We need a welding robot: a six-axis arm that comes with its wire feeder, a MIG torch, a sensor that stops it when the torch hits something, and its own stand. Our customers build welding cells and fit the robot next to their own positioners, so it has to arrive ready to bolt down and plug in. Plan on 300 a year.

It has to carry 6 kg at the tool flange, torch included, and reach 1,900 mm from the swing axis to the wrist centre. It should swing at least 150° each way, with 150°/s on the three big joints and 300°/s on the wrist joints. The path must repeat within 0.1 mm. If somebody lifts the arm off and puts it back, programs should still fit within 0.5 mm. The torch needs to take 350 A. It'll run two shifts a day in spatter, fume and grinding dust, at 0 to 40 °C. The three big joints must stop at the end of their travel even when the software fails, and the arm has to remember its position through a year without power.

The tool flange is ISO 9409-1-40-4-M6. Some customers leave out our stand and use their own frame, which has four M16 threads on a 260 mm square. On our stand that face sits 900 mm above the floor, and the floor has four M20 anchors on a 630 mm square. Keep the stand's foot within 800 mm square and everything together under 400 kg, for their forklifts. The control cabinet exists already: 200 V three-phase, 4.45 kW of motors in all. We're a machine-building shop. Nothing taller than about half a metre fits under our mill, and we have no dies and won't be getting any.

# The design

**What 6 kg at 1,900 mm asks of the shoulder**

I call the axes S (swing), H (shoulder), V (elbow), R2 (forearm roll), B (wrist bend) and R1 (flange twist). I set H 200 mm in front of S, the lower arm at 720 mm, and the forearm at 970 mm with its axis 140 mm above V. Stretched out, that gives 200 + 720 + √(970² + 140²) = 1,900 mm.

The worst static case is that stretched arm, with payload and feeder aboard. From estimated link masses it asks about 656 N m of H, 209 of V, 11 of R2 and 12 of B. Every kilogram beyond the shoulder counts, so every casting above the base is aluminium.

The repeat target is the other hard one: 0.1 mm at 1,900 mm is 0.05 mrad. That rules out ordinary gear trains at the joints. S, H and V get cycloidal reducers, whose built-in main bearings carry the arm, and the wrist gets strain wave sets.

**Where the heavy things sit**

A parallel link would let the V motor and reducer sit at the shoulder. They weigh about 11.4 kg, so it would save 11.4 × 9.81 × 0.72 = 80 N m at H. But a parallelogram locks before 180° of travel, and I want V to go from −82° to 180° so that the torch can work close to the stand. The drive stays at the elbow, and the arm is a one-sided box 132 mm wide at its waist and 69 mm thick.

The feeder could stand on the floor. The wire would then be pushed through several metres of moving conduit. On the elbow it weighs about 6 kg and costs about 50 N m at H, and the hose to the torch is only 1,300 mm long. It goes there, on 6 mm phenolic strips and insulating bushes that keep the welding circuit off the arm.

For B and R1, motors on the elbow would need nested shafts through the forearm, just where the cables should run. Two 1 kg motors in the fork cost about 29 N m at H and leave the forearm hollow. Belts in the two cheeks take their drive forward; R1 goes on through a mitre pair. The torch hose is 38 mm across and will not pass the 36 mm bore of the R2 unit, so it arches over the forearm outside.

**Drives**

| Axis | Motor | Ratio | Rated / peak, N m | Speed |
|---|---|---|---|---|
| S | 1.5 kW | 120 | 590 / 1,470 | 170°/s |
| H | 1.5 kW | 121 | 740 / 1,960 | 170°/s |
| V | 750 W | 126 | 380 / 1,029 | 175°/s |
| R2 | 400 W | 100 | 33 / 100 | 350°/s |
| B | 150 W | 100 | 24 / 54 | 340°/s |
| R1 | 150 W | 50 | 16 / 34 | 520°/s |

H is 7.2 N m × 121 × 0.85 = 740 N m, and 3,500 rpm / 121 gives 174°/s. A higher ratio would buy torque, but the speed margin goes with it. On S, B and R1 the reducer sets the rating. Every motor has a brake and an absolute encoder.

The S motor stands beside its axis and drives a 2:1 gear pair, because the middle of that reducer has to stay open for cables. R2 has its motor beside the axis for the same reason, with a belt between pulleys of 30 and 60 teeth. Its crossed roller bearing is rated for 580 N m of tilt, against about 150 N m from the weight in front of it.

**Castings, screws and a stand that won't go under the mill**

At 300 a year and without dies, the hollow bodies are sand castings. The base is grey iron: it does not move, so its weight loads no drive. Turret, lower arm, elbow, forearm tube, fork and wrist body are A356, cored, with 1 to 2° of draft on most walls and 3 mm of stock on most machined faces. I estimate the highest stress in the turret's neck, about 42 MPa at the H peak; a strain gauge has to confirm it.

Twelve M10 screws on a 132 mm circle join the arm to the H reducer. The peak asks 1,960 / (12 × 0.066) = 2.5 kN of each. Tightened to about 50 kN, each holds 5 kN at a friction of 0.1. A head, though, would press some 470 MPa into the aluminium, so a steel ring lies under the heads.

Guards and plates are laser-cut and folded; shafts, hubs and pins are turned. The stand is two folded channels of 6.35 mm steel, welded into a 510 mm column on a 720 mm foot. It is too tall to mill after welding. The 19 mm top is therefore milled loose and screwed on from inside with eight M10, over picked shims that level it.

**Stopping without software**

S, H and V each have a limit switch that cuts the drives, and a hard stop behind it. S opens its switch by 172.9° and meets its stop at 173.4°. That stop is a 16 mm pin at 122.5 mm radius, so the drive's peak puts 1,470 / 0.1225 = 12 kN on it. On H two 25 mm unhardened pins stand in the arm, one for each end of the travel. Each stays straight under the drive's peak and bends in a full-speed crash, taking about 310 J; whether the castings bear its force has yet to be worked out. It slides out and is renewed.

The pin for the low end of H stands on an ear beside the arm's hub. On the arm's middle line it would not meet the turret before −82°, but the arm reaches the corners of the stand's top at −60°, and the connector hood at −39° when it is swung to the back. From the ear the pin meets the turret at −30°, and the switch opens at about −27°. In a crash a pin bent by 17° gives up 12 mm and its buffer 7.5 mm, at 180 mm from H. That is 6°, and leaves 3° to the hood. The price is some reach near the floor.

**Cables that twist but do not rub**

The main loom makes a loose turn on a smooth floor in the base and rises through a 35 mm liner on the S axis. It has 940 mm of free length to take the swing, and is laid untwisted at S 0. It then loops round the shoulder and the elbow in a spatter sleeve. The wrist's loom runs through R2 and the tube to an anchor in the fork, so the whole tube's length shares the twist. Small inline plugs let either loom be changed made up. A fused battery board in the base feeds the encoders' memory from one lithium cell.

**Building it, and putting it back true**

The S reducer goes into the base first, then the turret, H drive and lower arm. Elbow and fork are built on the bench and bolted on, with the tube between them. The main loom, grease, covers, guards and stand follow, and the welding equipment comes last. Each axis has a pair of marks for a gauge blade, so a changed motor can be set to zero again.

The base sits on one round and one diamond pin, 342 mm apart. The diamond pin's head is ground to f7 and has 0.016 to 0.052 mm of play from side to side, depending on how pin and hole fall. At the wrist centre, up to 2,071 mm from the round pin, that becomes 0.1 to 0.3 mm; a d8 head, with up to 0.095 mm, would make it 0.6 mm. For the f7 head to enter, the hole spacings of base and stand must agree within 0.04 mm, so each is held to ±0.02 mm. Dowels that carry torque in the wrist are reamed through both pieces together. The price is that those pieces stay marked sets.

**Against the brief**

- Payload 6 kg: not shown yet. It holds at standstill on estimated masses, as long as the load's centre lies within about 270 mm of the R1 axis and 350 mm of the B axis. H is the tightest, 656 of 740 N m, and a load 350 mm out instead of at the flange adds 14. That leaves under a tenth, so the castings must be weighed first. Two shifts of starting and stopping with it are to be tested, and the tilt on the main bearings of S, H and V has yet to be checked against their ratings.
- Reach: met, 1,900 mm.
- Swing: met, ±172°; the stronger S stop must leave at least 150° of it.
- Speeds: met by gearing, 170°/s or more on the big joints and 340°/s or more on the wrist.
- Repeat within 0.1 mm: to be tested.
- Refit within 0.5 mm: met on our stand by the sum, with nothing to spare at the torch. The loosest pin and hole give 0.052 × 2,071 / 342 = 0.3 mm at the wrist centre and 0.4 mm at the torch tip, some 500 mm further out. The round pin can be 0.011 mm loose and add 0.1 mm at the tip, which makes 0.5 mm, so a refit is still to be measured. Turning the base against the same side of the pin before tightening takes the play out. A customer's frame needs the same two pins, still to be asked of the buyer: M16 screws alone leave 2.5 mm.
- Torch: met by rating, 400 A water-cooled. Heating over two shifts is to be tested. Whether the 70 mm² supply cable takes 350 A at 40 °C has to be worked out.
- Collision sensor: fitted, but its stop isn't shown. The contact runs to the welding source and must be wired into the cabinet's stop circuit.
- Spatter, dust, temperature and hose life: to be tested. For long hose life, programs should keep R1 within about ±240°, though it can turn ±360°.
- Stops without software: missed on S and V. All three axes have their switches and stops, but a full-speed crash is to be tested. The stops of S and V are sized for their drives' peak torque only, and after such a crash the S pin, block and pads are renewed. No robot is released until both axes have stops that hold the arm at full speed, load and reach; that energy has to be worked out, for H too. At the 1,470 N m that the S stop is sized for, even the 310 J of H would take 310 / 1,470 = 0.21 rad, or 12° of travel, and S can give up 22° at most.
- Position memory: met. 8.5 Ah / (6 × 50 µA) is about three years.
- Flange, frame pattern, floor anchors and 900 mm height: met, with M6 on a 40 mm circle, M16 on 260 mm and M20 on 630 mm.
- Stand's foot: met, 720 mm.
- Mass: met on estimate, about 350 kg, 190 of it the stand.
- Supply: met, 200 V and 4.45 kW.
- Bolt down and plug in: met for the arm, with two sockets in the base. The feeder's supply bundle has no plugs in the model yet.
- Mill: the fork stands about 490 mm on end and the base about 465 mm, so room for fixture and tool must be measured. The lower arm's two end threads need a drill jig.

The model does not have the stronger stops of S and V yet.

Two limits rest on software. R2 and R1 have no hard stop and rely on the controller. Soft limits also keep the torch off the fork, and the forearm and torch off the stand, which the stop of H does not do.

design.py (build123d, millimetres) builds the pieces and their assembly, and ends with product, the parts list, where each made piece names the folder of its shop programs. Its other words: bodies: what moves as one, the first standing still; joins: how the copies of a body hold; joints: a tree, each at 0 in the pose drawn; couples: gears, screws, belts and cables; order: each copy with the way it comes from, and how far; show: about six seconds of the product at work; stands: false if it is held, hung or bolted down; mounted: what a wall, door or bench holds; yearly: how many are made in a year; spec: the ratings, loads, sizes and flows of such a product; drives: what moves each axis; tools: tool points with their payload; unit: two parts of one bought reducer or screw; harnesses: wires and cables with their ends, holds and runs, cut to length; tolerances: datums, sizes and fits that matter, by piece. Part 1 of 7:

FILE: design.py
"""Six-axis arc welding robot, 6 kg at 1,900 mm, with wire feeder, collision sensor and MIG torch, on its pedestal.

The axes are S (swivel), H (shoulder), V (elbow), R2 (forearm roll), B (wrist bend) and R1 (flange twist).
"""

import math
from collections import namedtuple
from functools import cache

from build123d import *


# ---------------------------------------------------------------- Skeleton
PEDESTAL_HEIGHT = 900
SHOULDER_X, SHOULDER_Z = 200, 440  # H from S, and above the foot
ARM_LENGTH = 720  # H to V
ELBOW_RISE = 140  # V to R2
FOREARM_LENGTH = 970  # V to B
FLANGE_DROP = 105  # B to the tool flange
H_POSE, V_POSE, B_POSE = 135, -45, -90
S_POSE = -90
S_RANGE, H_RANGE, V_RANGE = (-172, 172), (-26, 180), (-82, 180)
R2_RANGE, B_RANGE, R1_RANGE = (-180, 180), (-135, 135), (-360, 360)
SHOULDER = (SHOULDER_X, SHOULDER_Z)
ROLL = (0, ELBOW_RISE)

# ---------------------------------------------------------------- Shop sizes
DRAFT = 1.5
STOCK = 3  # on cast faces that are machined
LEAD_IN = 0.5
PLAY = 0.03  # off the shaft of a pilot
CLOSE_PLAY = 0.02  # off a pilot that centres a strain wave set
NIP = 0.1  # the gap that screws close when they clamp a bearing ring
BOND_GAP = 0.025  # off a pin that is set with retaining compound
TIGHT = 0.01  # interference of a bearing seat; every ring also lies against a shoulder
PITCH = {3: 0.5, 4: 0.7, 5: 0.8, 6: 1, 8: 1.25, 10: 1.5, 12: 1.75, 16: 2}
CLEAR = {3: 3.4, 4: 4.5, 5: 5.5, 6: 6.6, 8: 9, 10: 11, 12: 13.5, 16: 18.5}
HEAD = {3: (5.5, 2.5), 4: (7, 3), 5: (8.5, 4), 6: (10, 5), 8: (13, 6), 10: (16, 8), 12: (18, 10), 16: (24, 14)}  # ISO 4762: head, key
PLUG, PLUG_PITCH, PLUG_LENGTH = 16, 1.5, 8  # grease plugs, DIN 906
VENT = 6  # set screws that close the small grease ports
MARK_WIDTH, MARK_LENGTH, MARK_ANGLE = 3.2, 12, 160  # a gauge blade drops into both zero marks of an axis at S 0, H 90, V 0, R2 0, B -90, R1 0
Diamond = namedtuple("Diamond", "d length grip head land")  # a diamond locating pin: its shank, and its head across two lands of that width
BASE_PIN, TORCH_PIN, DIAMOND_FLANK = Diamond(12, 30, 17, 11.98, 2), Diamond(4, 16, 8, 3.98, 0.8), 30
DIAMOND_TIGHT = 0.02  # interference of their shanks, p6 in H7
CLINCH = {4: (5.4, 7.9, 2), 5: (6.4, 8.7, 2), 6: (8.7, 11, 4)}  # self-clinching nuts: hole, body, height
O_RING_GROOVE = {1.5: (2.1, 1.15), 2: (2.7, 1.55), 3: (4.1, 2.35)}  # width and depth for each cord: squeezed 22%, filled 75%
KEEPER_SHEET, GUARD_SHEET, BRACKET_SHEET, PLATE_SHEET, HEAVY_SHEET = 0.76, 1.52, 2.28, 3.04, 4.76

# ---------------------------------------------------------------- Pedestal
TOP_SIDE, FOOT_SIDE, PEDESTAL_PLATE = 550, 720, 19.05
BASE_SEAT = 1  # milled into the loose top
COLUMN_FLANGE, FLANGE_OPENING, TOP_SHIM = 12.7, 340, 3  # the welded pedestal is too large for the mill, so its top is screwed on from inside, over picked shims
TOP_BOLT_SPANS = (400, 220)
COLUMN_SIDE, COLUMN_WALL, COLUMN_BEND = 510, 6.35, 16
COLUMN_WINDOW = (150, 205, 325)  # half width; upper and lower edge under the top
FLOOR_BOLTS = 630
TOP_HOLES = [(x, 226) for x in (-130, 130)]
STATION_BOLTS = (78, 125, (11, 257))  # for the bracket of a torch cleaner: across, down, and their middle under the top

# ---------------------------------------------------------------- Base: origin on S, under the foot
BASE_SIDE, BASE_FOOT, BASE_WALL = 320, 24, 8
ANCHOR_SQUARE, ANCHOR_SEAT = 260, 22
BASE_DOWELS = [(140, 98), (-140, -98)]  # a round pin places the base, and a diamond pin clocks it; their spacing is held to 0.02 either way
LOCATING_FACE_Y = 112
DRUM_D, DRUM_TOP, DRUM_CEILING, DRUM_DRAFT = 274, 150, 126, 4
BOX_HALF, BOX_FRONT, BOX_BACK, BOX_TOP, BOX_LIFT = 150, -200, -305, 184, 6
NECK_HALF, NECK_FRONT, NECK_TOP = 72, -140, 148
STOP_PAD, STOP_ARC = (104, 52, -170, 160), 153  # width, depth, y, top; its front is hollowed round S
STOP_SLOT_Y, STOP_SLOT_DEPTH, STOP_TRAVEL = -174, 9.5, 3  # the stop block lies under the plate between two buffers
STOP_BAR, STOP_NOSE, S_BUFFER_SIZE = (70, 18, 9.3), (36, 12, 115), (9, 14, 9)  # the nose: wide at its root and its tip, and the radius that it reaches
DRUM_BOSSES = [(x, -120) for x in (-66, 66)]
EARTH_FACE, EARTH_POINTS = -260, [(104, 132 - 28 * k) for k in range(4)]  # inside the box, one for each conductor: the supply's, and those of S, H and V
FLOOR_D, FLOOR_Z, FLOOR_SCREWS = 282, 6, 270  # a smooth plate shuts the drum under the loom
HATCH_X, HATCH_WIDTH, HATCH_HEIGHT, HATCH_Z = 160, 146, 116, 60
REAR_WINDOW, REAR_Z = (250, 130), 95
RATING_X, RATING_AT, RATING_SIZE = 151, (-251, 68), (94, 56)
SCALE_X, SCALE_Z = 132, 138

# ---------------------------------------------------------------- Turret: origin as the base
SKIRT_D, SKIRT_BOTTOM = 246, 164
DECK_BOTTOM, DECK_TOP, DECK_FRONT, DECK_D, DECK_RIM = 198, 228, 150, 256, 205  # the rim overhangs the skirt from that level
DECK_TONGUE, DECK_NOSE = (20, 66, -153), (-68, 54)  # the tongue's sides and end; the sides of the nose that carries the dog
CARRIER_SEAT = 196
CASE_D, CASE_TOP, S_MOTOR_SEAT, CHAMBER_D, CHAMBER_TOP = 200, 256, 265, 138, 246
GEAR_MODULE, WHEEL_TEETH, PINION_TEETH, BACKLASH = 2, 64, 32, 0.1
S_GEAR_SPAN = GEAR_MODULE * (WHEEL_TEETH + PINION_TEETH) / 2
S_DRIVE_TURN = -60  # the S motor, its guard and the cable mast are turned so far about S from the near side
PINION_ROOM, PINION_FLOOR, CHAMBER_MOUTH = 78, 206, 134
LUG_X, LUG_END, LUG_WIDTH, LUG_BOTTOM, LUG_TOP, LUG_HOLES_Y = 110, 173, 30, 222, 240, (130, 156)
S_STOP_AT, S_PIN_D, S_PIN_GRIP, S_PIN_FOOT, S_PIN_TOP, S_PIN_BOSS = (122.5, 0), 16, 0.03, 151, 196, (111.5, 137, 22)  # the boss: from, to, half width
S_FLANGE_GAP, S_RELIEF_TOP, ZERO_PLATE_GAP = 1, 168, 3  # the boss is milled clear of the reducer's flange, and passes over the zero plate as cast
HUB_D, HUB_FACE_D, HUB_FACE, HUB_PARTING, HUB_SEAT = 240, 216, -18, 6, 74
APRON_FOOT, APRON_TOP, APRON_WALL = (163, 222), (299, 374), 19
EYE_AT, EYE_SEAT = (122, 18), 544
H_HORN = (6, 406, 44)  # x of the tip, top and near side of the rear stop of H
NECK_SIDES, NECK_WALL, NECK_ROOT, NECK_FLARE = (-14, 70), 14, 45, 14  # the closed box under the hub, and the radii of its rear and side roots
SLEEVE_D, SLEEVE_BORE, LINER_BORE = 45, 40, 35
STANDPIPE_D, STANDPIPE_BORE, STANDPIPE_TOP = 48, 41.3, 440
H_SWITCH_RADIUS = 128

# ---------------------------------------------------------------- Lower arm: origin on H, z toward V
ARM_INNER, ARM_OUTER, ARM_RIM, ARM_WALL = 96, 165, 166, 10
ARM_SEAT, ARM_FLOOR = 100, 120
ARM_WAIST, ARM_HUB_D, ARM_HEAD_D = 132, 230, 176
ARM_POCKETS = (176, 128)
ARM_CORE_HOLE = (30, 374)
ARM_PAD = 118
ARM_CLIP_AT = [(20, 300), (0, 610)]
BUFFER_RADIUS, BUFFER_D, BUFFER_HEIGHT = 135, 24, 16
STOP_PIN_D, STOP_PIN_LENGTH = 16, 40  # the stops of V bear its drive's peak torque
# Each pin of H stays straight under its drive's peak torque. In a crash at full speed it bends at about 1,100 N m, by 17 degrees (310 J),
# which bounds the load on the castings; it is slid out and renewed.
CRASH_PIN_D = 25
H_STOPS_AT = [(0, 180), (142, 111)]  # the first buffer meets the turret's horn at 184.5; the second, on an ear of the arm, meets the apron at -30
H_EAR = [(80, 36), (178, 94, 28), (161, 146, 40), (50, 200)]
H_BUFFER_D, H_BUFFER_HEIGHT, H_PIN_COLLAR = 40, 40, 2
BOLT_RING_WIDTH, BOLT_RING_THICK = 21, 4.76  # steel under the heads of the carrier screws

# ---------------------------------------------------------------- Elbow housing: origin on V
ELBOW_HALF, ELBOW_WALL, ELBOW_EDGE = 66, 8, 10
ELBOW_BACK, ELBOW_FRONT = -110, 182
ELBOW_BOTTOM, ELBOW_TOP = 72, 208
ELBOW_HUB_D, ELBOW_SEAT, V_MOTOR_FACE = 164, 70, -5
NOSE_D, R2_SEAT = 144, 156
SIDE_FACE, SIDE_AT = -73, (61, ELBOW_RISE)
FEEDER_PADS, FEEDER_PAD_TOP, FEEDER_PAD_SPAN = (-20, 110), 213, 64
INSULATOR_SIZE, BUSH_D, BUSH_COLLAR = (32, 92, 6), 9, 2  # they part the welding circuit from the arm
STOP_LUG = ((112, 64), (138, 79), 16)  # ends and width
V_SWITCH_RADIUS = 88
ELBOW_CLIPS, ELBOW_CLIP_TURNS = [(104, 158), (-70, 152)], (25, 180)  # clips and loom lie outside the circle that the buffers of V sweep
R2_MOTOR_FACE = 96

# ---------------------------------------------------------------- Forearm tube: along x of the elbow
TUBE_START, TUBE_END, TUBE_D, TUBE_BORE = 196, 535, 86, 70
TUBE_FLANGE_D, TUBE_BELL_D, FLANGE_THICK, TUBE_PILOT = 140, 124, 12, 76
TUBE_BOLTS, FORK_BOLTS = 114, 102  # circles
HUB_PILOT = 88

# ---------------------------------------------------------------- Fork and wrist: origin at the wrist centre
FORK_START = TUBE_END - FOREARM_LENGTH
FORK_HEIGHT, FORK_LENGTH, FORK_NECK_D, FORK_WALL = 96, 366, 84, 6
FORK_MIDDLE = (FORK_HEIGHT - FORK_LENGTH) / 2
CHEEK_INNER, CHEEK_FLOOR, CHEEK_RIM = 40, 46, 54
BELT_POCKET = (334, 72, 17)
COVER_SCREW_OFFSET, COVER_SCREW_PITCH = 41.5, 83
B_MOTOR_X, R1_MOTOR_X = -153, -249
BARREL_D, WRIST_SIDE, WRIST_FOOT, WRIST_BOLTS = 92, 77, -63, 64
GEAR_BORE, CARTRIDGE_D, CARTRIDGE_SEAT, CARTRIDGE_FLANGE = 28, 66, -48, 3
B_BEARING_Y, SUPPORT_Y, B_SPLINE_Y, R1_SPLINE_Z, R1_BEARING_Z = 24, 22, 41, -61, -91.5
RETAINER_FACE, RETAINER_BOLTS, INNER_CLAMP_BOLTS = 31, 84, 53  # they clamp the rings of the B bearing
TRUNNION_SIDE, TRUNNION_BOLTS, TRUNNION_FACE = 70, 53, 49.5
B_HUB_D, B_HUB_FLOOR, B_HUB_FLANGE, B_HUB_BOLTS = 70, 15.5, 3, 60
B_LUG_FACE = 46
B_STOP_ANGLE, B_PAD_SIZE, B_PAD_AT = 136.5, (10, 24, 3), 60  # the pads' middle lies so far along the wrist
FLANGE_PILOT, FLANGE_RECESS, FLANGE_STEP, FLANGE_BOLTS = 50, 25, 6, 40  # ISO 9409-1-40-4-M6
MITRE_MODULE, MITRE_TEETH, MITRE_TOE, MITRE_BACK = 1.25, 20, 9, 23
SHAFT_D, FLAT_DEPTH = 8, 0.7  # wrist shafts, and their flats
SHAFT_FLAT = SHAFT_D / 2 - FLAT_DEPTH
BELT_PITCH, BELT_WIDTH, BELT_LAND, BELT_BACK = 3, 6, 0.38, 0.8  # HTD 3M
GROOVE_DEPTH, GROOVE_RADIUS, GROOVE_FLARE, TOOTH_TIP = 1.28, 0.91, 6, 0.28  # the HTD 3M groove
PULLEY_TEETH, R2_PULLEY_TEETH, R2_BELT_SPAN, R2_BELT_WIDTH = 30, 60, 58.23, 9  # a belt of 85 teeth
BELT_OFFSET, R2_BELT_OFFSET = 13, 15  # the belt's middle from the motor's face

# ---------------------------------------------------------------- Welding equipment
ADAPTER_END, SENSOR_D, SENSOR_END, SENSOR_BOLTS, SENSOR_CLOCK = -126, 70, -182, 56, -20
TORCH_AT, TORCH_LEAN = (160, -258), 5  # the middle of the clamp
TORCH_SEAT_D, CLAMP_D, CLAMP_HEIGHT, BRACKET_HALF = 52, 66, 24, 16
NECK_D, NECK_STRAIGHT, NECK_RADIUS, NECK_BEND, NOZZLE_LENGTH = 16, 104, 80, 35, 74
FEEDER_X, FEEDER_Y, FEEDER_Z = (-57, 233), (-92, 78), (246, 389)
HOSE_AT, HOSE_PLUG_END, HOSE_ROOM = (42, 324), 440, 40  # the room is the bore that the hose package lies in at both ends
PIPE_CLAMP, PIPE_CLAMP_SPAN, PIPE_CLAMP_COVER, SUPPLY_D = (86, 30, 33), 66, 3, 48.3  # a half of DIN 3015-1 group 6: wide, long, high
SUPPLY_PAD, SUPPLY_CLAMP_X = -80, -146  # on the elbow

# ---------------------------------------------------------------- Bought drives
Servo = namedtuple("Servo", "side pilot bolts screw flange stator brake length shaft reach key")
MAIN_SERVO = Servo(side=130, pilot=110, bolts=145, screw=8, flange=14, stator=135, brake=175, length=205, shaft=22, reach=45, key=6)
ELBOW_SERVO = Servo(side=100, pilot=95, bolts=115, screw=8, flange=12, stator=105, brake=138, length=165, shaft=19, reach=40, key=6)
R2_SERVO = Servo(side=60, pilot=50, bolts=70, screw=4, flange=7, stator=78, brake=98, length=114, shaft=14, reach=25, key=0)
WRIST_SERVO = Servo(side=60, pilot=50, bolts=70, screw=4, flange=7, stator=52, brake=72, length=88, shaft=SHAFT_D, reach=16, key=0)
POWER_THREAD = 23  # M23 power sockets of the three large motors

# Cycloidal reducers: z = 0 under the case's flange; the carrier's face looks up.
Cyclo = namedtuple("Cyclo", "flange thick body depth case_bolts case_count case_screw carrier face carrier_bolts carrier_screw bore")
S_CYCLO = Cyclo(222, 16, 182, 24, 204, 12, 8, 176, CARRIER_SEAT - DRUM_TOP, 152, 8, 70)
H_CYCLO = Cyclo(222, 12, 190, 30, 206, 16, 8, 160, ARM_SEAT - HUB_SEAT, 132, 10, 38)
V_CYCLO = Cyclo(159, 14, 133, 30, 147, 16, 6, 112, ARM_SEAT - ELBOW_SEAT, 90, 8, 34)
S_RATIO, H_RATIO, V_RATIO, R2_RATIO, B_RATIO, R1_RATIO = 60, 121, 126, 50, 100, 50  # S is 59 + 1, as its motor rides on the carrier

# Hollow strain wave unit 32 of R2, sized for the forearm's tilting moment: z = 0 under its flange.
R2_FLANGE, R2_THICK, R2_BODY, R2_DEPTH, R2_RISE, R2_BOLTS = 142, 11, 115, 32.5, 17, 132
R2_OUTPUT, R2_FACE, R2_OUTPUT_BOLTS = 97, 25, 72
R2_INPUT, R2_TAIL, R2_INPUT_BOLTS, R2_BORE, R2_SHAFT = 54, -39.5, 45, 36, 44

# Strain wave cup set 17 of B and R1: z = 0 under the circular spline.
SPLINE_D, SPLINE_WIDTH, SPLINE_BOLTS = 60, 6.5, 54
CUP_D, CUP_DEPTH, CUP_BOSS, CUP_FLOOR, CUP_BORE, CUP_BOLTS = 43, 20, 27, 4, 11, 19.5

# Bearings and seals: bore, outside, width.
SHAFT_BEARING, PULLEY_BEARING, PILOT_BEARING = (8, 16, 5), (8, 19, 6), (5, 11, 5)
B_BEARING, SUPPORT_BEARING, R1_BEARING = (60, 76, 8), (60, 78, 10), (50, 66, 8)
INNER_SHOULDER, OUTER_SHOULDER = 3.5, 5.5  # of the slim crossed roller bearings, on the diameter
SHAFT_SEAT, PULLEY_SEAT, B_SEAT = (size[1] - TIGHT for size in (SHAFT_BEARING, PULLEY_BEARING, B_BEARING))
SUPPORT_SEAT = SUPPORT_BEARING[1] - 0.04  # still tight in aluminium at 60 C
S_SEAL, R2_SEAL, B_SEAL, SUPPORT_SEAL, R1_SEAL, CROSS_SEAL = (45, 58, 7), (105, 120, 7), (65, 75, 5), (65, 78, 5), (55, 63, 5), (12, 19, 4)

# O-rings: bore, cord.
MAIN_MOTOR_RING, ELBOW_MOTOR_RING = (MAIN_SERVO.pilot, 2), (ELBOW_SERVO.pilot, 1.5)
S_CARRIER_RING, H_CASE_RING, V_CASE_RING, ARM_RING = (136, 1.5), (H_CYCLO.body, 2), (V_CYCLO.body, 2), (60, 3)
S_RING_FITTED = (S_CARRIER_RING[0] + 2, S_CARRIER_RING[1])  # stretched over its groove's inner wall, it stays there while the turret is lowered

CELL_D, CELL_LENGTH = 26.2, 50  # ER26500
LOOM_CLIP, SMALL_CLIP, TRUNK_CLIP, CELL_CLIP = (26, 29), (18, 26), (24, 32), (CELL_D, 30)  # rubber-lined clips as closed: bore, outside


# ================================================================ Sketches and features
AXES = {"X": Vector(1, 0, 0), "Y": Vector(0, 1, 0), "Z": Vector(0, 0, 1)}
ABOVE = (Align.CENTER, Align.CENTER, Align.MIN)


def polar(radius, angle, centre=(0, 0)):
    return centre[0] + radius * math.cos(math.radians(angle)), centre[1] + radius * math.sin(math.radians(angle))


def circle_of(d, count, first=0, centre=(0, 0)):
    return [polar(d / 2, first + 360 * k / count, centre) for k in range(count)]


def corners_of(width, height, centre=(0, 0)):
    return [(centre[0] + i * width / 2, centre[1] + j * height / 2) for i, j in ((1, 1), (-1, 1), (-1, -1), (1, -1))]


def mirrored(points):
    """A pattern as the piece that is laid on it sees it."""
    return [(u, -v) for u, v in points]


def across(axis, level):
    """The sketch plane square to an axis; its coordinates are the other two, in the order x, y, z."""
    return {"X": Plane.YZ.offset(level), "Y": Plane.XZ.offset(-level), "Z": Plane.XY.offset(level)}[axis]


def on(way, level, points=((0, 0),)):
    """A plane at each point of the face that lies at that level and looks that way."""
    base = across(way[1], level)
    return [Plane(base.from_local_coords(p), x_dir=base.x_dir, z_dir=AXES[way[1]] * (1 if way[0] == "+" else -1)) for p in points]


def outline(points):
    """A polygon; a third number rounds that corner."""
    with BuildSketch() as sketch:
        Polygon(*[p[:2] for p in points], align=None)
        for x, y, radius in (p for p in points if len(p) > 2 and p[2]):
            fillet(sketch.vertices().sort_by_distance((x, y, 0))[0], radius)
    return sketch.sketch


def disc(d, centre=(0, 0)):
    with BuildSketch() as sketch:
        with Locations(centre):
            Circle(d / 2)
    return sketch.sketch


def oblong(width, height, radius=0, centre=(0, 0)):
    with BuildSketch() as sketch:
        with Locations(centre):
            if 2 * radius >= height:
                SlotOverall(width, height)
            elif radius:
                RectangleRounded(width, height, radius)
            else:
                Rectangle(width, height)
    return sketch.sketch


def between(u, v, radius=0):
    """The rectangle from u[0] to u[1] and from v[0] to v[1]."""
    return oblong(abs(u[1] - u[0]), abs(v[1] - v[0]), radius, (sum(u) / 2, sum(v) / 2))


def link(start, end, width):
    with BuildSketch() as sketch:
        SlotCenterPoint(((start[0] + end[0]) / 2, (start[1] + end[1]) / 2), end, width)
    return sketch.sketch


def octagon(side, cut):
    with BuildSketch() as sketch:
        Rectangle(side, side)
        chamfer(sketch.vertices(), cut)
    return sketch.sketch


def hexagon(flats, centre=(0, 0)):
    with BuildSketch() as sketch:
        with Locations(centre):
            RegularPolygon(flats / 2, 6, major_radius=False)
    return sketch.sketch


def prism(sketch, axis, start, end, draft=0, edge=0):
    """A sketch extruded along an axis, with draft, and with its far edge rounded."""
    way = AXES[axis] * math.copysign(1, end - start)
    face = across(axis, start) * sketch.face()
    with BuildPart() as solid:
        extrude(face if face.normal_at().dot(way) > 0 else -face, abs(end - start), taper=draft)
        if edge:
            fillet(solid.faces().sort_by(Axis((0, 0, 0), way))[-1].edges(), edge)
    return solid.part


def pad(sketch, axis, start, end, draft=0, edge=0):
    add(prism(sketch, axis, start, end, draft, edge))


def hollow(sketch, axis, start, end, draft=0, edge=0):
    add(prism(sketch, axis, start, end, draft, edge), mode=Mode.SUBTRACT)


def spun(profile, axis="Z", centre=(0, 0)):
    """A profile of (radius, level) revolved about an axis."""
    place = on("+" + axis, 0, [centre])[0]
    with BuildPart() as solid:
        revolve(place * (Plane.XZ * outline(profile)), Axis(place.origin, place.z_dir))
    return solid.part


def blend(builder, radius):
    """Fillets the seams that the last feature left, with the largest radius up to the one given that fits."""
    seams = builder.edges(Select.NEW)
    for size in (radius, radius * 0.6, radius * 0.35):
        try:
            rounded = builder.part.fillet(size, seams)
        except ValueError:
            continue
        add(rounded, mode=Mode.REPLACE)
        return


# ---------------------------------------------------------------- Machined features
# A cut starts on each plane of "at" and goes "depth" into the metal. "rough" is what the blank has there already.
Cut = namedtuple("Cut", "kind name at size depth rough", defaults=(0,))


def faced(name, way, level, size, centre=(0, 0), stock=2 * STOCK):
    """An open face, finished at that level."""
    return Cut("face", name, [p.offset(stock) for p in on(way, level, [centre])], size, stock)


def pocket(name, way, level, size, centres=((0, 0),), stock=2 * STOCK):
    """A floor of (width, height, corner radius), finished at that level."""
    return Cut("pocket", name, [p.offset(stock) for p in on(way, level, centres)], size, stock)


def bored(name, at, d, depth, cored=None):
    return Cut("bore", name, at, d, depth, d - 2 * STOCK if cored is None else cored)


def ringed(name, at, island, d, depth):
    """A ring cut round a spigot."""
    return Cut("ring", name, at, d, depth, island)


def undercut(name, at, island, d, depth):
    """The back of a flange, cut from the side."""
    return Cut("undercut", name, at, d, depth, island)


def drilled(name, at, d, depth):
    return Cut("drill", name, at, d, depth)


def sunk(name, at, d, depth):
    return Cut("sink", name, at, d, depth)


def reamed(name, at, d, depth, run_out=1):
    return Cut("ream", name, at, d, depth, run_out)


def tapped(name, at, d, depth, pitch=None):
    return Cut("tap", name, at, (d, pitch or PITCH[d]), depth)


def plugged(name, at, depth):
    return tapped(name, at, PLUG, depth, PLUG_PITCH)


def zero_mark(way, level, floor, angle, depth, centre=(0, 0)):
    """A groove across a rim, with its floor at that radius."""
    inner, middle = on(way, level, [polar(floor + out, angle, centre) for out in (0, MARK_LENGTH / 2)])
    return Cut("mark", "Zero mark", [Plane(middle.origin, x_dir=middle.origin - inner.origin, z_dir=middle.z_dir)], (MARK_LENGTH, MARK_WIDTH, MARK_WIDTH / 2), depth)


def o_ring_groove(name, at, ring, island=None):
    bore, (width, depth) = ring[0], O_RING_GROOVE[ring[1]]
    return ringed(name + " O-ring", at, island or bore, bore + 2 * width, depth)


def sealed_bore(name, at, d, depth, ring):
    """A bore with a recess for an O-ring at its mouth."""
    step = O_RING_GROOVE[ring[1]][1]
    return o_ring_groove(name, at, ring, d - 30), bored(name, [p.offset(-step) for p in at], d, depth - step)


def pilot_hole(cut):
    """Diameter and full depth of the hole that is drilled for a cut."""
    if cut.kind == "tap":
        return round(cut.size[0] - cut.size[1] + 0.01, 1), cut.depth + 2 * cut.size[1]
    return (cut.size - (0.2 if cut.size < 13 else 0.5), cut.depth + cut.rough) if cut.kind == "ream" else (cut.size, cut.depth)


def pulley_d(teeth):
    return round(teeth * BELT_PITCH / math.pi - 2 * BELT_LAND, 2)


@cache
def pulley_plan(teeth):
    """Round-bottomed grooves with flared flanks and rounded tips."""
    rim = pulley_d(teeth) / 2
    with BuildSketch() as groove:
        with BuildLine():
            root = CenterArc((rim - GROOVE_DEPTH + GROOVE_RADIUS, 0), GROOVE_RADIUS, 90 + GROOVE_FLARE, 180 - 2 * GROOVE_FLARE)
            Polyline(root @ 1, root @ 1 + polar(2, -GROOVE_FLARE), root @ 0 + polar(2, GROOVE_FLARE), root @ 0)
        make_face()
    with BuildSketch() as notched:
        Circle(rim)
        add(groove.sketch, mode=Mode.SUBTRACT)
        fillet(notched.vertices().group_by(Axis.X)[-1], TOOTH_TIP)
    flanks = Wire(notched.edges().filter_by(lambda edge: edge.length < BELT_PITCH))
    low, high = sorted((flanks @ 0, flanks @ 1), key=lambda end: end.Y)
    pitch = [*flanks.edges(), Edge.make_three_point_arc(high, polar(rim, 180 / teeth), low.rotate(Axis.Z, 360 / teeth))]
    with BuildSketch() as plan:
        make_face([Rot(0, 0, 360 * k / teeth) * edge for k in range(teeth) for edge in pitch])
    return plan.sketch


def cutter(cut):
    """What one cut takes away, below z = 0."""
    if cut.kind == "teeth":
        return prism(disc(pulley_d(cut.size) + 2) - pulley_plan(cut.size), "Z", 0, -cut.depth)
    if cut.kind in ("face", "pocket", "slit", "mark"):
        return prism(oblong(*cut.size), "Z", 0, -cut.depth)
    if cut.kind in ("ring", "undercut"):
        return spun([(cut.rough / 2, 0), (cut.size / 2, 0), (cut.size / 2, -cut.depth), (cut.rough / 2, -cut.depth)])
    r = (cut.size[0] if cut.kind == "tap" else cut.size) / 2
    if cut.kind == "bore":
        return spun([(0, 0), (r + LEAD_IN, 0), (r, -LEAD_IN), (r, -cut.depth), (0, -cut.depth)])
    if cut.kind == "sink":
        return prism(disc(cut.size), "Z", 0, -cut.depth)
    d, depth = pilot_hole(cut)
    step = [(d / 2, -level) for level in sorted({cut.depth, depth})] if d < 2 * r else []
    return spun([(0, 0), (r, 0), (r, -cut.depth), *step, (0, -depth - 0.3 * d)])


def machine(cuts):
    if cuts:
        add([p.location * tool for cut, tool in zip(cuts, map(cutter, cuts)) for p in cut.at], mode=Mode.SUBTRACT)


def places(cuts, name, lift=0):
    """The planes of a named cut, lifted by the thickness of what is screwed on there."""
    return [p.offset(lift) for cut in cuts if cut.name == name for p in cut.at]


# ---------------------------------------------------------------- Turned pieces
# From z = start upward, "outside" and "inside" list (diameter, the z at which it ends); a third number is the length of a lead-in for a seal's lip.
Turned = namedtuple("Turned", "start outside inside cuts edge", defaults=((), (), 0.3))


def contour(start, steps, edge, outer):
    """The (radius, z) points of a row of steps, with their outer corners chamfered."""
    points, sign = [], 1 if outer else -1
    for k, (d, end, *lead) in enumerate(steps):
        for z, other, way in ((start, k - 1, 1), (end, k + 1, -1)):
            rise = sign * (d - steps[other][0]) / 2 if 0 <= other < len(steps) else math.inf
            corner = [(d / 2 - sign * edge, z), (d / 2, z + way * edge)] if edge and d and rise > 1.5 * edge else [(d / 2, z)]
            if lead and way > 0:
                corner = [(d / 2 - sign * lead[0] * math.tan(math.radians(25)), z), (d / 2, z + lead[0])]
            points += corner[::way]
        start = end
    return points


def turn(piece):
    inside = piece.inside or ((0, piece.outside[-1][1]),)
    add(spun(contour(piece.start, piece.outside, piece.edge, True) + contour(piece.start, inside, piece.edge, False)[::-1]))
    machine(piece.cuts)


# ---------------------------------------------------------------- Sheet pieces
# A panel lies on z = 0. A fold leaves it on the left of the line from start to end; a positive angle folds up.
Sheet = namedtuple("Sheet", "thickness panel cuts radius", defaults=((), None))
Panel = namedtuple("Panel", "shape holes folds", defaults=((), ()))
Fold = namedtuple("Fold", "start end angle panel")


def holes(d, points):
    return [disc(d, p) for p in points]


def leg(start, end, angle, length, openings=(), folds=(), corner=0):
    """A rectangular flange; its x runs from start to end, its y away from the bend."""
    width = math.dist(start, end)
    return Fold(start, end, angle, Panel(outline([(0, 0), (width, 0), (width, length, corner), (0, length, corner)]), openings, folds))


def fold_line(fold):
    return Pos(*fold.start) * Rot(0, 0, math.degrees(math.atan2(fold.end[1] - fold.start[1], fold.end[0] - fold.start[0])))


def blank_of(panel):
    with BuildSketch() as sketch:
        add(panel.shape)
        for hole in panel.holes:
            add(hole, mode=Mode.SUBTRACT)
    return sketch.sketch


def fold_up(sheet, panel=None, place=Location()):
    t, radius = sheet.thickness, sheet.radius or sheet.thickness
    add(place * prism(blank_of(panel or sheet.panel), "Z", 0, t))
    for fold in (panel or sheet.panel).folds:
        centre = t + radius if fold.angle > 0 else -radius
        hinge = place * fold_line(fold) * Pos(0, 0, centre)
        section = Plane.XZ * between((0, math.dist(fold.start, fold.end)), (-centre, t - centre))
        revolve(hinge * section, Axis(hinge.position, hinge.x_axis.direction * fold.angle), abs(fold.angle))
        fold_up(sheet, fold.panel, hinge * Rot(fold.angle, 0, 0) * Pos(0, 0, -centre))
    if not panel:
        machine(sheet.cuts)


# ================================================================ Castings
# Each has its outside as cast, the room that its core leaves, and the list of what is machined.
def case_bolts(unit, centre=(0, 0)):
    return circle_of(unit.case_bolts, unit.case_count, 0 if unit is S_CYCLO else 180 / unit.case_count, centre)


def carrier_bolts(unit):
    if unit is S_CYCLO:  # the circle is open where the pinion stands
        return [polar(unit.carrier_bolts / 2, 90 + S_DRIVE_TURN + 25 * k) for k in range(-6, 7)]
    return circle_of(unit.carrier_bolts, 12, 15)


def motor_bolts(servo, centre=(0, 0)):
    return circle_of(servo.bolts, 4, 45, centre)


SWITCH_BOLTS, SWITCH_NOSE = (-50, -18), 64  # along the switch from its nose; y of the nose on H and V
S_SWITCH_NOSE = -190

# ---------------------------------------------------------------- Base
ANCHORS = corners_of(ANCHOR_SQUARE, ANCHOR_SQUARE)
HATCH_BOLTS = corners_of(HATCH_WIDTH - 16, HATCH_HEIGHT - 18, (0, HATCH_Z))
REAR_BOLTS = [(x, REAR_Z + z) for x in (-136, 0, 136) for z in (-74, 74)]
RATING_BOLTS = corners_of(RATING_SIZE[0] - 10, RATING_SIZE[1] - 10, RATING_AT)
STOP_BOLTS = corners_of(STOP_PAD[0] - 20, 32, (0, STOP_SLOT_Y + 1))
HOOD_BOLTS = [(x, BOX_BACK + 18) for x in (-125, 125)]
SWITCH_GUARD_BACK, SWITCH_GUARD_SPAN, SWITCH_GUARD_REACH = -270, 40, 15
SWITCH_GUARD_BOLTS = [(x * SWITCH_GUARD_SPAN / 2, SWITCH_GUARD_BACK - SWITCH_GUARD_REACH) for x in (-1, 1)]
SCALE_BOLTS = [(y, SCALE_Z) for y in (-8, 8)]
GROMMET_AT, BASE_POST_AT = (0, -259), (-62, -176)
BASE_PLUG, S_PORT = (Plane((*polar(radius, -18), 136), z_dir=(*polar(1, -18), 0)) for radius in (126, S_CYCLO.body / 2))  # the plug gives way to the reducer's grease outlet
BASE_CUTS = [
    faced("Foot", "-Z", 0, (BASE_SIDE + 20, BASE_SIDE + 20), stock=7),
    faced("Box top", "+Z", BOX_TOP, (2 * BOX_HALF, 116), (0, (BOX_FRONT + BOX_BACK) / 2), STOCK + 1),
    ringed("Reducer face", on("+Z", DRUM_TOP + STOCK + 1), S_CYCLO.body - 30, DRUM_D - 14, STOCK + 1),
    bored("Reducer seat", on("+Z", DRUM_TOP), S_CYCLO.body, DRUM_TOP - DRUM_CEILING + 1),
    tapped("Reducer", on("+Z", DRUM_TOP, case_bolts(S_CYCLO)), 8, DRUM_TOP - DRUM_CEILING + 3),
    pocket("Stop pad", "+Z", STOP_PAD[3], (STOP_PAD[0] + 30, STOP_PAD[1] + 8, 10), [(0, STOP_PAD[2])], STOCK + 1),
    tapped("Stop plate", on("+Z", STOP_PAD[3], STOP_BOLTS), 5, 11),
    pocket("Stop slot", "+Z", STOP_PAD[3] - STOP_SLOT_DEPTH, (STOP_BAR[0] + 2 * S_BUFFER_SIZE[0], STOP_BAR[1] + 0.2, 5), [(0, STOP_SLOT_Y)], STOP_SLOT_DEPTH),
    pocket("Stop gate", "+Z", STOP_PAD[3] - STOP_SLOT_DEPTH, (STOP_NOSE[0] + 2 * STOP_TRAVEL + 4, 40, 5), [(0, STOP_SLOT_Y + 18)], STOP_SLOT_DEPTH),
    tapped("Spare bosses", on("+Z", DRUM_TOP, DRUM_BOSSES), 8, 14),
    tapped("Hood", on("+Z", BOX_TOP, HOOD_BOLTS), 6, 12),
    tapped("Switch guard", on("+Z", BOX_TOP, SWITCH_GUARD_BOLTS), 4, 11),
    tapped("Switch", on("+Z", BOX_TOP, [(0, S_SWITCH_NOSE + y) for y in SWITCH_BOLTS]), 4, 11),
    drilled("Grommet", on("+Z", BOX_TOP, [GROMMET_AT]), 12, 11),
    sunk("Anchor seats", on("+Z", BASE_FOOT + 4, ANCHORS), 32, BASE_FOOT + 4 - ANCHOR_SEAT),
    drilled("Anchors", on("+Z", BASE_FOOT, ANCHORS), CLEAR[16], BASE_FOOT + STOCK + 1),
    reamed("Dowels", on("-Z", 0, BASE_DOWELS), BASE_PIN.d, BASE_FOOT + 3),
    ringed("Floor seat", on("-Z", 0), DRUM_D - 40, FLOOR_D + 2, FLOOR_Z),
    tapped("Floor", on("-Z", FLOOR_Z, circle_of(FLOOR_SCREWS, 4, 45)), 4, 9),
    drilled("Tie post", on("-Z", BOX_LIFT, [BASE_POST_AT]), CLEAR[5], BASE_WALL + 1),
    faced("Hatch face", "+X", HATCH_X, (BASE_SIDE, 130), (0, HATCH_Z)),
    pocket("Locating face", "+X", BASE_SIDE / 2 - 1, (44, 56, 10), [(LOCATING_FACE_Y, BASE_FOOT / 2)], 2),
    tapped("Hatch", on("+X", HATCH_X, HATCH_BOLTS), 5, 10),
    pocket("Rating pad", "+X", RATING_X, (122, 80, 10), [RATING_AT]),
    tapped("Rating plate", on("+X", RATING_X, RATING_BOLTS), 3, 7),
    pocket("Scale pad", "+X", SCALE_X, (52, 34, 7), [(0, SCALE_Z + 4)]),
    tapped("Scale", on("+X", SCALE_X, SCALE_BOLTS), 4, 8),
    faced("Rear face", "-Y", BOX_BACK, (BASE_SIDE + 10, BOX_TOP + 6), (0, REAR_Z), 8),
    tapped("Connector plate", on("-Y", BOX_BACK, REAR_BOLTS), 5, 10),
    sunk("Earth seats", on("-Y", EARTH_FACE - 2, EARTH_POINTS), 22, 2),
    tapped("Earth points", on("-Y", EARTH_FACE, EARTH_POINTS), 5, 11),
    plugged("Grease outlet", [BASE_PLUG.offset(PLUG_LENGTH)], 20),
    drilled("Grease way", [BASE_PLUG], 9, 40),
]


def neck_plan(inset):
    half = [(BOX_HALF - 2 - 2 * inset, BOX_FRONT - 30), (BOX_HALF - 2 - 2 * inset, BOX_FRONT - 2, 16), (NECK_HALF - inset, NECK_FRONT - inset, 20), (NECK_HALF - inset, -60)]
    return outline(half + [(-p[0], *p[1:]) for p in half[::-1]])


def stop_pad_plan():
    with BuildSketch() as plan:
        add(oblong(STOP_PAD[0], STOP_PAD[1] + 4, 0, (0, STOP_PAD[2] + 2)))
        Circle(STOP_ARC, mode=Mode.SUBTRACT)
        fillet(plan.vertices(), 4)
    return plan.sketch


@cache
def base_outside():
    with BuildPart() as base:
        pad(disc(DRUM_D), "Z", -STOCK, DRUM_TOP + STOCK, DRUM_DRAFT, 10)
        pad(neck_plan(0), "Z", -STOCK, NECK_TOP, 1, 10)
        blend(base, 8)
        pad(between((60, HATCH_X + 5), (-HATCH_WIDTH / 2 - 4, HATCH_WIDTH / 2 + 4), 7), "Z", -STOCK, 124, 1, 4)
        blend(base, 8)
        pad(between((-BOX_HALF, BOX_HALF), (BOX_BACK - 5, BOX_FRONT), 12), "Z", -STOCK, BOX_TOP + STOCK, 1, 8)
        pad(oblong(BASE_SIDE, BASE_SIDE, 16), "Z", -STOCK, BASE_FOOT, DRAFT, 4)
        blend(base, 6)
        pad(between((2 - BASE_SIDE / 2, BASE_SIDE / 2 - 2), (BOX_BACK - 3, -ANCHOR_SQUARE / 2), 8), "Z", -STOCK, BASE_FOOT, DRAFT, 4)  # ledge along the box
        for centre in DRUM_BOSSES:
            add(spun([(0, DRUM_TOP - 42), (14, DRUM_TOP - 24, 12), (13, DRUM_TOP, 2), (0, DRUM_TOP)], "Z", centre))
        pad(stop_pad_plan(), "Z", NECK_TOP - 12, STOP_PAD[3] + STOCK, DRAFT)
        pad(oblong(30, RATING_SIZE[0] + 4, 4, (RATING_X - 11, RATING_AT[0])), "Z", -STOCK, 100, 1, 2)
        pad(between((100, SCALE_X + STOCK), (-16, 16), 4), "Z", 110, DRUM_TOP - 1, DRAFT)
    return base.part


@cache
def base_room():
    floor = BOX_LIFT + BASE_WALL
    with BuildPart() as room:
        pad(disc(DRUM_D - 2 * BASE_WALL - 2), "Z", -STOCK, DRUM_CEILING, DRUM_DRAFT, 10)
        pad(disc(S_CYCLO.body - 2 * STOCK), "Z", DRUM_CEILING - 5, DRUM_TOP + 8)
        pad(neck_plan(BASE_WALL + 1), "Z", floor, NECK_TOP - BASE_WALL - 16, 1, 6)
        pad(between((BASE_WALL - BOX_HALF, BOX_HALF - BASE_WALL), (BOX_BACK + 14, BOX_FRONT - BASE_WALL - 4), 12), "Z", floor, BOX_TOP - BASE_WALL, 1, 6)
        hollow(between((EARTH_POINTS[0][0] - 8, BOX_HALF), (EARTH_FACE - 2, EARTH_FACE + 15), 2), "Z", floor, EARTH_POINTS[0][1] + 14)  # earth boss
        pad(oblong(*REAR_WINDOW, 14, (0, REAR_Z)), "Y", BOX_BACK + 20, BOX_BACK - 10)
        pad(oblong(HATCH_WIDTH - 36, HATCH_HEIGHT - 34, 12, (0, HATCH_Z + 4)), "X", 60, HATCH_X + 10)
        pad(between((-BOX_HALF - 12, BOX_HALF + 12), (BOX_BACK - 10, -BASE_SIDE / 2 + 2)), "Z", -STOCK, BOX_LIFT)
        for size in ((BASE_SIDE + 14, 110), (110, BASE_SIDE + 4)):  # four corner pads are left
            pad(oblong(*size), "Z", -STOCK, 2)
    return room.part


def make_base():
    with BuildPart() as base:
        add(base_outside())
        add(base_room(), mode=Mode.SUBTRACT)
        machine(BASE_CUTS)
    return base.part


# ---------------------------------------------------------------- Turret
def on_drive(points):
    """Points of the S drive, which is laid out with its motor on -y, as they lie on the turret."""
    return [polar(math.hypot(x, y), math.degrees(math.atan2(y, x)) + S_DRIVE_TURN) for x, y in points]

def on_hub(angle, y, radius=HUB_D / 2, centre=SHOULDER):
    (x, z), (i, k) = polar(radius, angle, centre), polar(1, angle)
    return Plane((x, y, z), z_dir=(i, 0, k))


DOG_BOLTS, DOG_DOWELS = ([(side * y, 211) for side in (-1, 1)] for y in (30, 17))
DOG_LEDGE = 223  # the dog bears under it, so that a blow does not turn it on its dowels
S_MOTOR_AT = polar(S_GEAR_SPAN, S_DRIVE_TURN - 90)
S_MOTOR_BOLTS = on_drive(motor_bolts(MAIN_SERVO, (0, -S_GEAR_SPAN)))
S_GUARD_SPAN, S_GUARD_SHIFT = 168, -24  # its screws stand off the motor's middle, so that a driver passes the plugs
S_GUARD_BOLTS = on_drive([(side * S_GUARD_SPAN / 2, -S_GEAR_SPAN - S_GUARD_SHIFT) for side in (-1, 1)])
H_GUARD_BOLTS = [(SHOULDER_X + 86, SHOULDER_Z - 51), (SHOULDER_X, SHOULDER_Z + 84)]
MAST_BOLTS = [(-44, y) for y in (-10, 10)]
DECK_CLIP_ANGLE = 112
DECK_CLIP_AT = polar(84, DECK_CLIP_ANGLE)
S_INLET = [Plane((*polar(CASE_D / 2 + 0.5, 130), 240), z_dir=(*polar(1, 130), 0))]
LUG_HOLES = [(side * LUG_X, side * y) for side in (1, -1) for y in LUG_HOLES_Y]
DECK_HOLES = [(34, y) for y in (-138, -112)]
TURRET_CUTS = [
    ringed("Stop boss relief", on("-Z", SKIRT_BOTTOM - STOCK), S_CYCLO.flange - 40, S_CYCLO.flange + 2 * S_FLANGE_GAP, S_RELIEF_TOP - SKIRT_BOTTOM + STOCK),
    ringed("Carrier rim", on("-Z", CARRIER_SEAT - 4 - STOCK - 1), S_CYCLO.carrier - 50, S_CYCLO.carrier + 24, STOCK + 1),
    bored("Carrier seat", on("-Z", CARRIER_SEAT - 4), S_CYCLO.carrier, 4, CHAMBER_MOUTH - 2 * STOCK),
    bored("Gear case mouth", on("-Z", CARRIER_SEAT), CHAMBER_MOUTH, PINION_FLOOR - CARRIER_SEAT + 1),
    o_ring_groove("Gear case mouth", on("-Z", CARRIER_SEAT), S_RING_FITTED),
    ringed("S motor face", on("+Z", S_MOTOR_SEAT + STOCK + 1, [S_MOTOR_AT]), MAIN_SERVO.pilot - 20, S_GUARD_SPAN + 38, STOCK + 1),
    ringed("Gear case top", on("+Z", CASE_TOP + STOCK), 10, SLEEVE_D + 11, STOCK),
    *sealed_bore("S motor pilot", on("+Z", S_MOTOR_SEAT, [S_MOTOR_AT]), MAIN_SERVO.pilot, 7, MAIN_MOTOR_RING),
    bored("Sleeve seat", on("+Z", CASE_TOP), SLEEVE_D, CASE_TOP - CHAMBER_TOP + 1),
    tapped("S motor", on("+Z", S_MOTOR_SEAT, S_MOTOR_BOLTS), 8, 18),
    tapped("S guard", on("+Z", S_MOTOR_SEAT, S_GUARD_BOLTS), 5, 11),
    tapped("Cable mast", on("+Z", CASE_TOP, on_drive(MAST_BOLTS)), 5, 9),
    tapped("Clip", on("+Z", CASE_TOP, [DECK_CLIP_AT]), 6, 14),
    tapped("Carrier", on("-Z", CARRIER_SEAT, carrier_bolts(S_CYCLO)), 8, 23),
    tapped("Lugs", on("+Z", LUG_TOP, LUG_HOLES), 6, LUG_TOP - LUG_BOTTOM + 3),
    reamed("Stop pin", on("-Z", SKIRT_BOTTOM, [S_STOP_AT]), S_PIN_D, S_PIN_TOP - SKIRT_BOTTOM),
    tapped("Spare holes", on("+Z", DECK_TOP, DECK_HOLES), 8, 14),
    pocket("Reducer face", "+Y", HUB_SEAT, (HUB_D + 4, HUB_D + 4, 100), [SHOULDER], STOCK + 1),
    *sealed_bore("Reducer seat", on("+Y", HUB_SEAT, [SHOULDER]), H_CYCLO.body, H_CYCLO.depth + 2, H_CASE_RING),
    tapped("Reducer", on("+Y", HUB_SEAT, case_bolts(H_CYCLO, SHOULDER)), 8, 21),
    pocket("H motor face", "-Y", HUB_FACE, (HUB_D, 186, 10), [(SHOULDER_X, APRON_TOP[1] + 93.5)], STOCK + 1),
    *sealed_bore("H motor pilot", on("-Y", HUB_FACE, [SHOULDER]), MAIN_SERVO.pilot, 26, MAIN_MOTOR_RING),
    tapped("H motor", on("-Y", HUB_FACE, motor_bolts(MAIN_SERVO, SHOULDER)), 8, 18),
    tapped("H guard", on("-Y", HUB_FACE, H_GUARD_BOLTS), 6, 13),
    plugged("H grease vent", on("-Y", HUB_FACE, [polar(94, -15, SHOULDER)]), 26),
    plugged("H grease outlets", [on_hub(22, 28, HUB_D / 2 + 2.5), on_hub(-38, 28)], 34),
    plugged("S grease inlet", S_INLET, 12),
    drilled("S grease way", S_INLET, 6, (CASE_D - CHAMBER_D) / 2 + 2),
    pocket("Eye seat", "+Z", EYE_SEAT, (50, 70, 5), [(EYE_AT[0] - 8, EYE_AT[1] - 4)], STOCK + 1),
    tapped("Lifting eye", on("+Z", EYE_SEAT, [EYE_AT]), 10, 20),
    zero_mark("-Z", SKIRT_BOTTOM, SKIRT_D / 2 - 4, S_POSE, 8),
    zero_mark("+Y", HUB_SEAT, H_CYCLO.flange / 2 + 1, MARK_ANGLE, 6, SHOULDER),
    pocket("Dog face", "-Z", DOG_LEDGE, (24, 116, 10), [(DECK_FRONT + 12, 0)], DECK_TOP - DECK_BOTTOM),
    tapped("Dog", on("+X", DECK_FRONT, DOG_BOLTS), 6, 15),
    reamed("Dog dowels", on("+X", DECK_FRONT, DOG_DOWELS), 12, 33, run_out=0),
    pocket("Switch pad", "+Y", HUB_PARTING - 2, (24, 60, 10), [(SHOULDER_X - H_SWITCH_RADIUS - 12, SHOULDER_Z)], 70),
    tapped("Switch", on("-X", SHOULDER_X - H_SWITCH_RADIUS, [(SWITCH_NOSE + y, SHOULDER_Z) for y in SWITCH_BOLTS]), 4, 10),
]


def stop_boss_plan():
    start, end, half = S_PIN_BOSS
    return outline([(start, -half - 14), (end, -half + 8, 12), (end, half - 8, 12), (start, half + 14)])


def foot_blend(plan, deck):
    """The fillet round a wall of that plan, as far as it stands on the deck."""
    with BuildSketch() as flat:
        add(deck)
        offset(amount=-3.5)
    with BuildPart() as foot:
        pad(disc(2 * DECK_D), "Z", DECK_TOP - 4, DECK_TOP)
        pad(plan, "Z", DECK_TOP, DECK_TOP + 6)
        blend(foot, 4)
        add(prism(flat.sketch, "Z", DECK_TOP - 4, DECK_TOP + 6), mode=Mode.INTERSECT)
    return foot.part


@cache
def turret_outside():
    (foot_x, foot_z), (top_x, top_z) = APRON_FOOT, APRON_TOP
    apron = outline([(foot_x - APRON_WALL - 9, foot_z - 10), (foot_x - 9, foot_z - 10), APRON_TOP, (top_x - APRON_WALL, top_z)])
    with BuildPart() as slope:
        pad(apron, "Y", -80, 100)
        add(prism(outline([(-74, 200), (DECK_NOSE[1], 200), (DECK_NOSE[1], DECK_TOP - 4), (93, DECK_TOP + 1, 6), (93, 256, 40), (72, 300, 40), (72, top_z), (-48, top_z)]), "X", 100, 320), mode=Mode.INTERSECT)
        fillet(slope.faces().sort_by(Axis.Y)[0].edges(), 3)
    with BuildPart() as neck:
        root, sides = CASE_TOP + 1, list(zip(NECK_SIDES, (-NECK_FLARE - 1, NECK_FLARE + 1)))
        pad(outline([(30, 214), (139, 214), (278, 368), (104, 400), (92, 330, 120), (72, root, NECK_ROOT), (30, root)]), "Y", -40, 100)
        near, far = ([(y + out, 200), (y + out, root), (y, root, NECK_FLARE), (y, 410)] for y, out in sides)
        add(prism(outline(near + far[::-1]), "X", 0, 300), mode=Mode.INTERSECT)
    with BuildSketch() as case:  # the gear case runs out into the neck's foot
        Circle(CASE_D / 2)
        add(outline([(0, NECK_SIDES[0] - 44), (DECK_FRONT, NECK_SIDES[0] - 10), (DECK_FRONT, NECK_SIDES[1] + 10), (0, NECK_SIDES[1] + 28)]))
        fillet(case.vertices().filter_by_position(Axis.X, 20, CASE_D / 2 - 1), NECK_ROOT)
    half, ear = MAIN_SERVO.side / 2, S_GUARD_SPAN / 2 + 12  # the motor's seat swells to each side for a screw of its guard
    flank = [(half, -half, 24), (half, -22, 30), (ear, 12, 30), (ear, 42, 20), (half, half, 20)]
    seat_plan = Pos(*S_MOTOR_AT) * Rot(0, 0, S_DRIVE_TURN) * outline(flank + [(-x, y, r) for x, y, r in flank[::-1]])
    with BuildSketch() as deck:
        Circle(DECK_D / 2)
        add(between(DECK_TONGUE[:2], (DECK_TONGUE[2], 0)))
        add(between((0, DECK_FRONT + STOCK), DECK_NOSE))
        add(disc(MAIN_SERVO.side + 10, S_MOTOR_AT))
        fillet([v for v in deck.vertices() if abs(v.Y) > 1], 7)
    with BuildPart() as turret:
        add(spun([(0, HUB_FACE - STOCK), (HUB_FACE_D / 2, HUB_FACE - STOCK, 5), (HUB_D / 2, HUB_PARTING), (HUB_D / 2 - 2, HUB_SEAT + STOCK), (0, HUB_SEAT + STOCK)], "Y", SHOULDER))
        for y in (HUB_FACE + 8, EYE_AT[1] + 16):  # boss of the lifting eye
            pad(between((EYE_AT[0] - 15, EYE_AT[0] + 16), (EYE_SEAT - 40, EYE_SEAT + STOCK), 3), "Y", HUB_PARTING, y, 1.1)
        pad(outline([(*polar(HUB_D / 2 + out, angle, SHOULDER), 3) for out, angle in ((-10, 14), (4, 14), (4, 30), (-10, 30))]), "Y", HUB_PARTING, 44, 1.1, 2)  # boss of the upper plug
        pad(between((SHOULDER_X + 100, SHOULDER_X + HUB_D / 2 + 4), (SHOULDER_Z + 7, SHOULDER_Z + 33), 3), "Y", HUB_PARTING, 56, 1.1, 2)  # label pad
        pad(between((SHOULDER_X - H_SWITCH_RADIUS - STOCK, SHOULDER_X - 100), (SHOULDER_Z - 18, SHOULDER_Z + 18), 3), "Y", HUB_PARTING, SWITCH_NOSE, 1.1)
        add(slope.part)
        add(neck.part)
        tip, top, near = H_HORN
        pad(outline([(tip, top, 3), (tip, top - 24, 6), (92, top - 96), (110, top + 14), (85, top + 14), (88, top, 8)]), "Y", near, NECK_SIDES[1])
        hollow(disc(112), "Z", top - 96, top + 1)  # room for the spindle that bores the sleeve's seat
        for level in (DECK_RIM, DECK_TOP):
            pad(deck.sketch, "Z", DECK_RIM + 10, level, 0, 3)
        pad(between((100, DECK_FRONT + STOCK), (-DECK_NOSE[1] + 4, DECK_NOSE[1] - 4), 4), "Z", DECK_RIM + 5, DECK_BOTTOM)
        pad(disc(SKIRT_D), "Z", DECK_RIM, SKIRT_BOTTOM, DRAFT, 2)
        pad(stop_boss_plan(), "Z", DECK_BOTTOM, SKIRT_BOTTOM)
        pad(disc(PINION_ROOM + 18, S_MOTOR_AT), "Z", DECK_RIM, DECK_BOTTOM, 0, 5)  # the floor under the pinion
        pad(case.sketch, "Z", DECK_TOP - 4, CASE_TOP, 0, 9)
        for plan in (case.sketch, seat_plan):
            add(foot_blend(plan, deck.sketch))
        pad(disc(SLEEVE_D + 9), "Z", CASE_TOP, CASE_TOP + 2)
        pad(seat_plan, "Z", LUG_TOP + 2, S_MOTOR_SEAT + STOCK, 0, 4)
        pad(seat_plan, "Z", LUG_TOP + 2, LUG_BOTTOM - 2, 0, 6)
        for side in (-1, 1):
            pad(oblong(LUG_WIDTH, LUG_END - 50, 5, (side * LUG_X, side * (LUG_END + 50) / 2)), "Z", LUG_BOTTOM, LUG_TOP, 0, 2)
    return turret.part
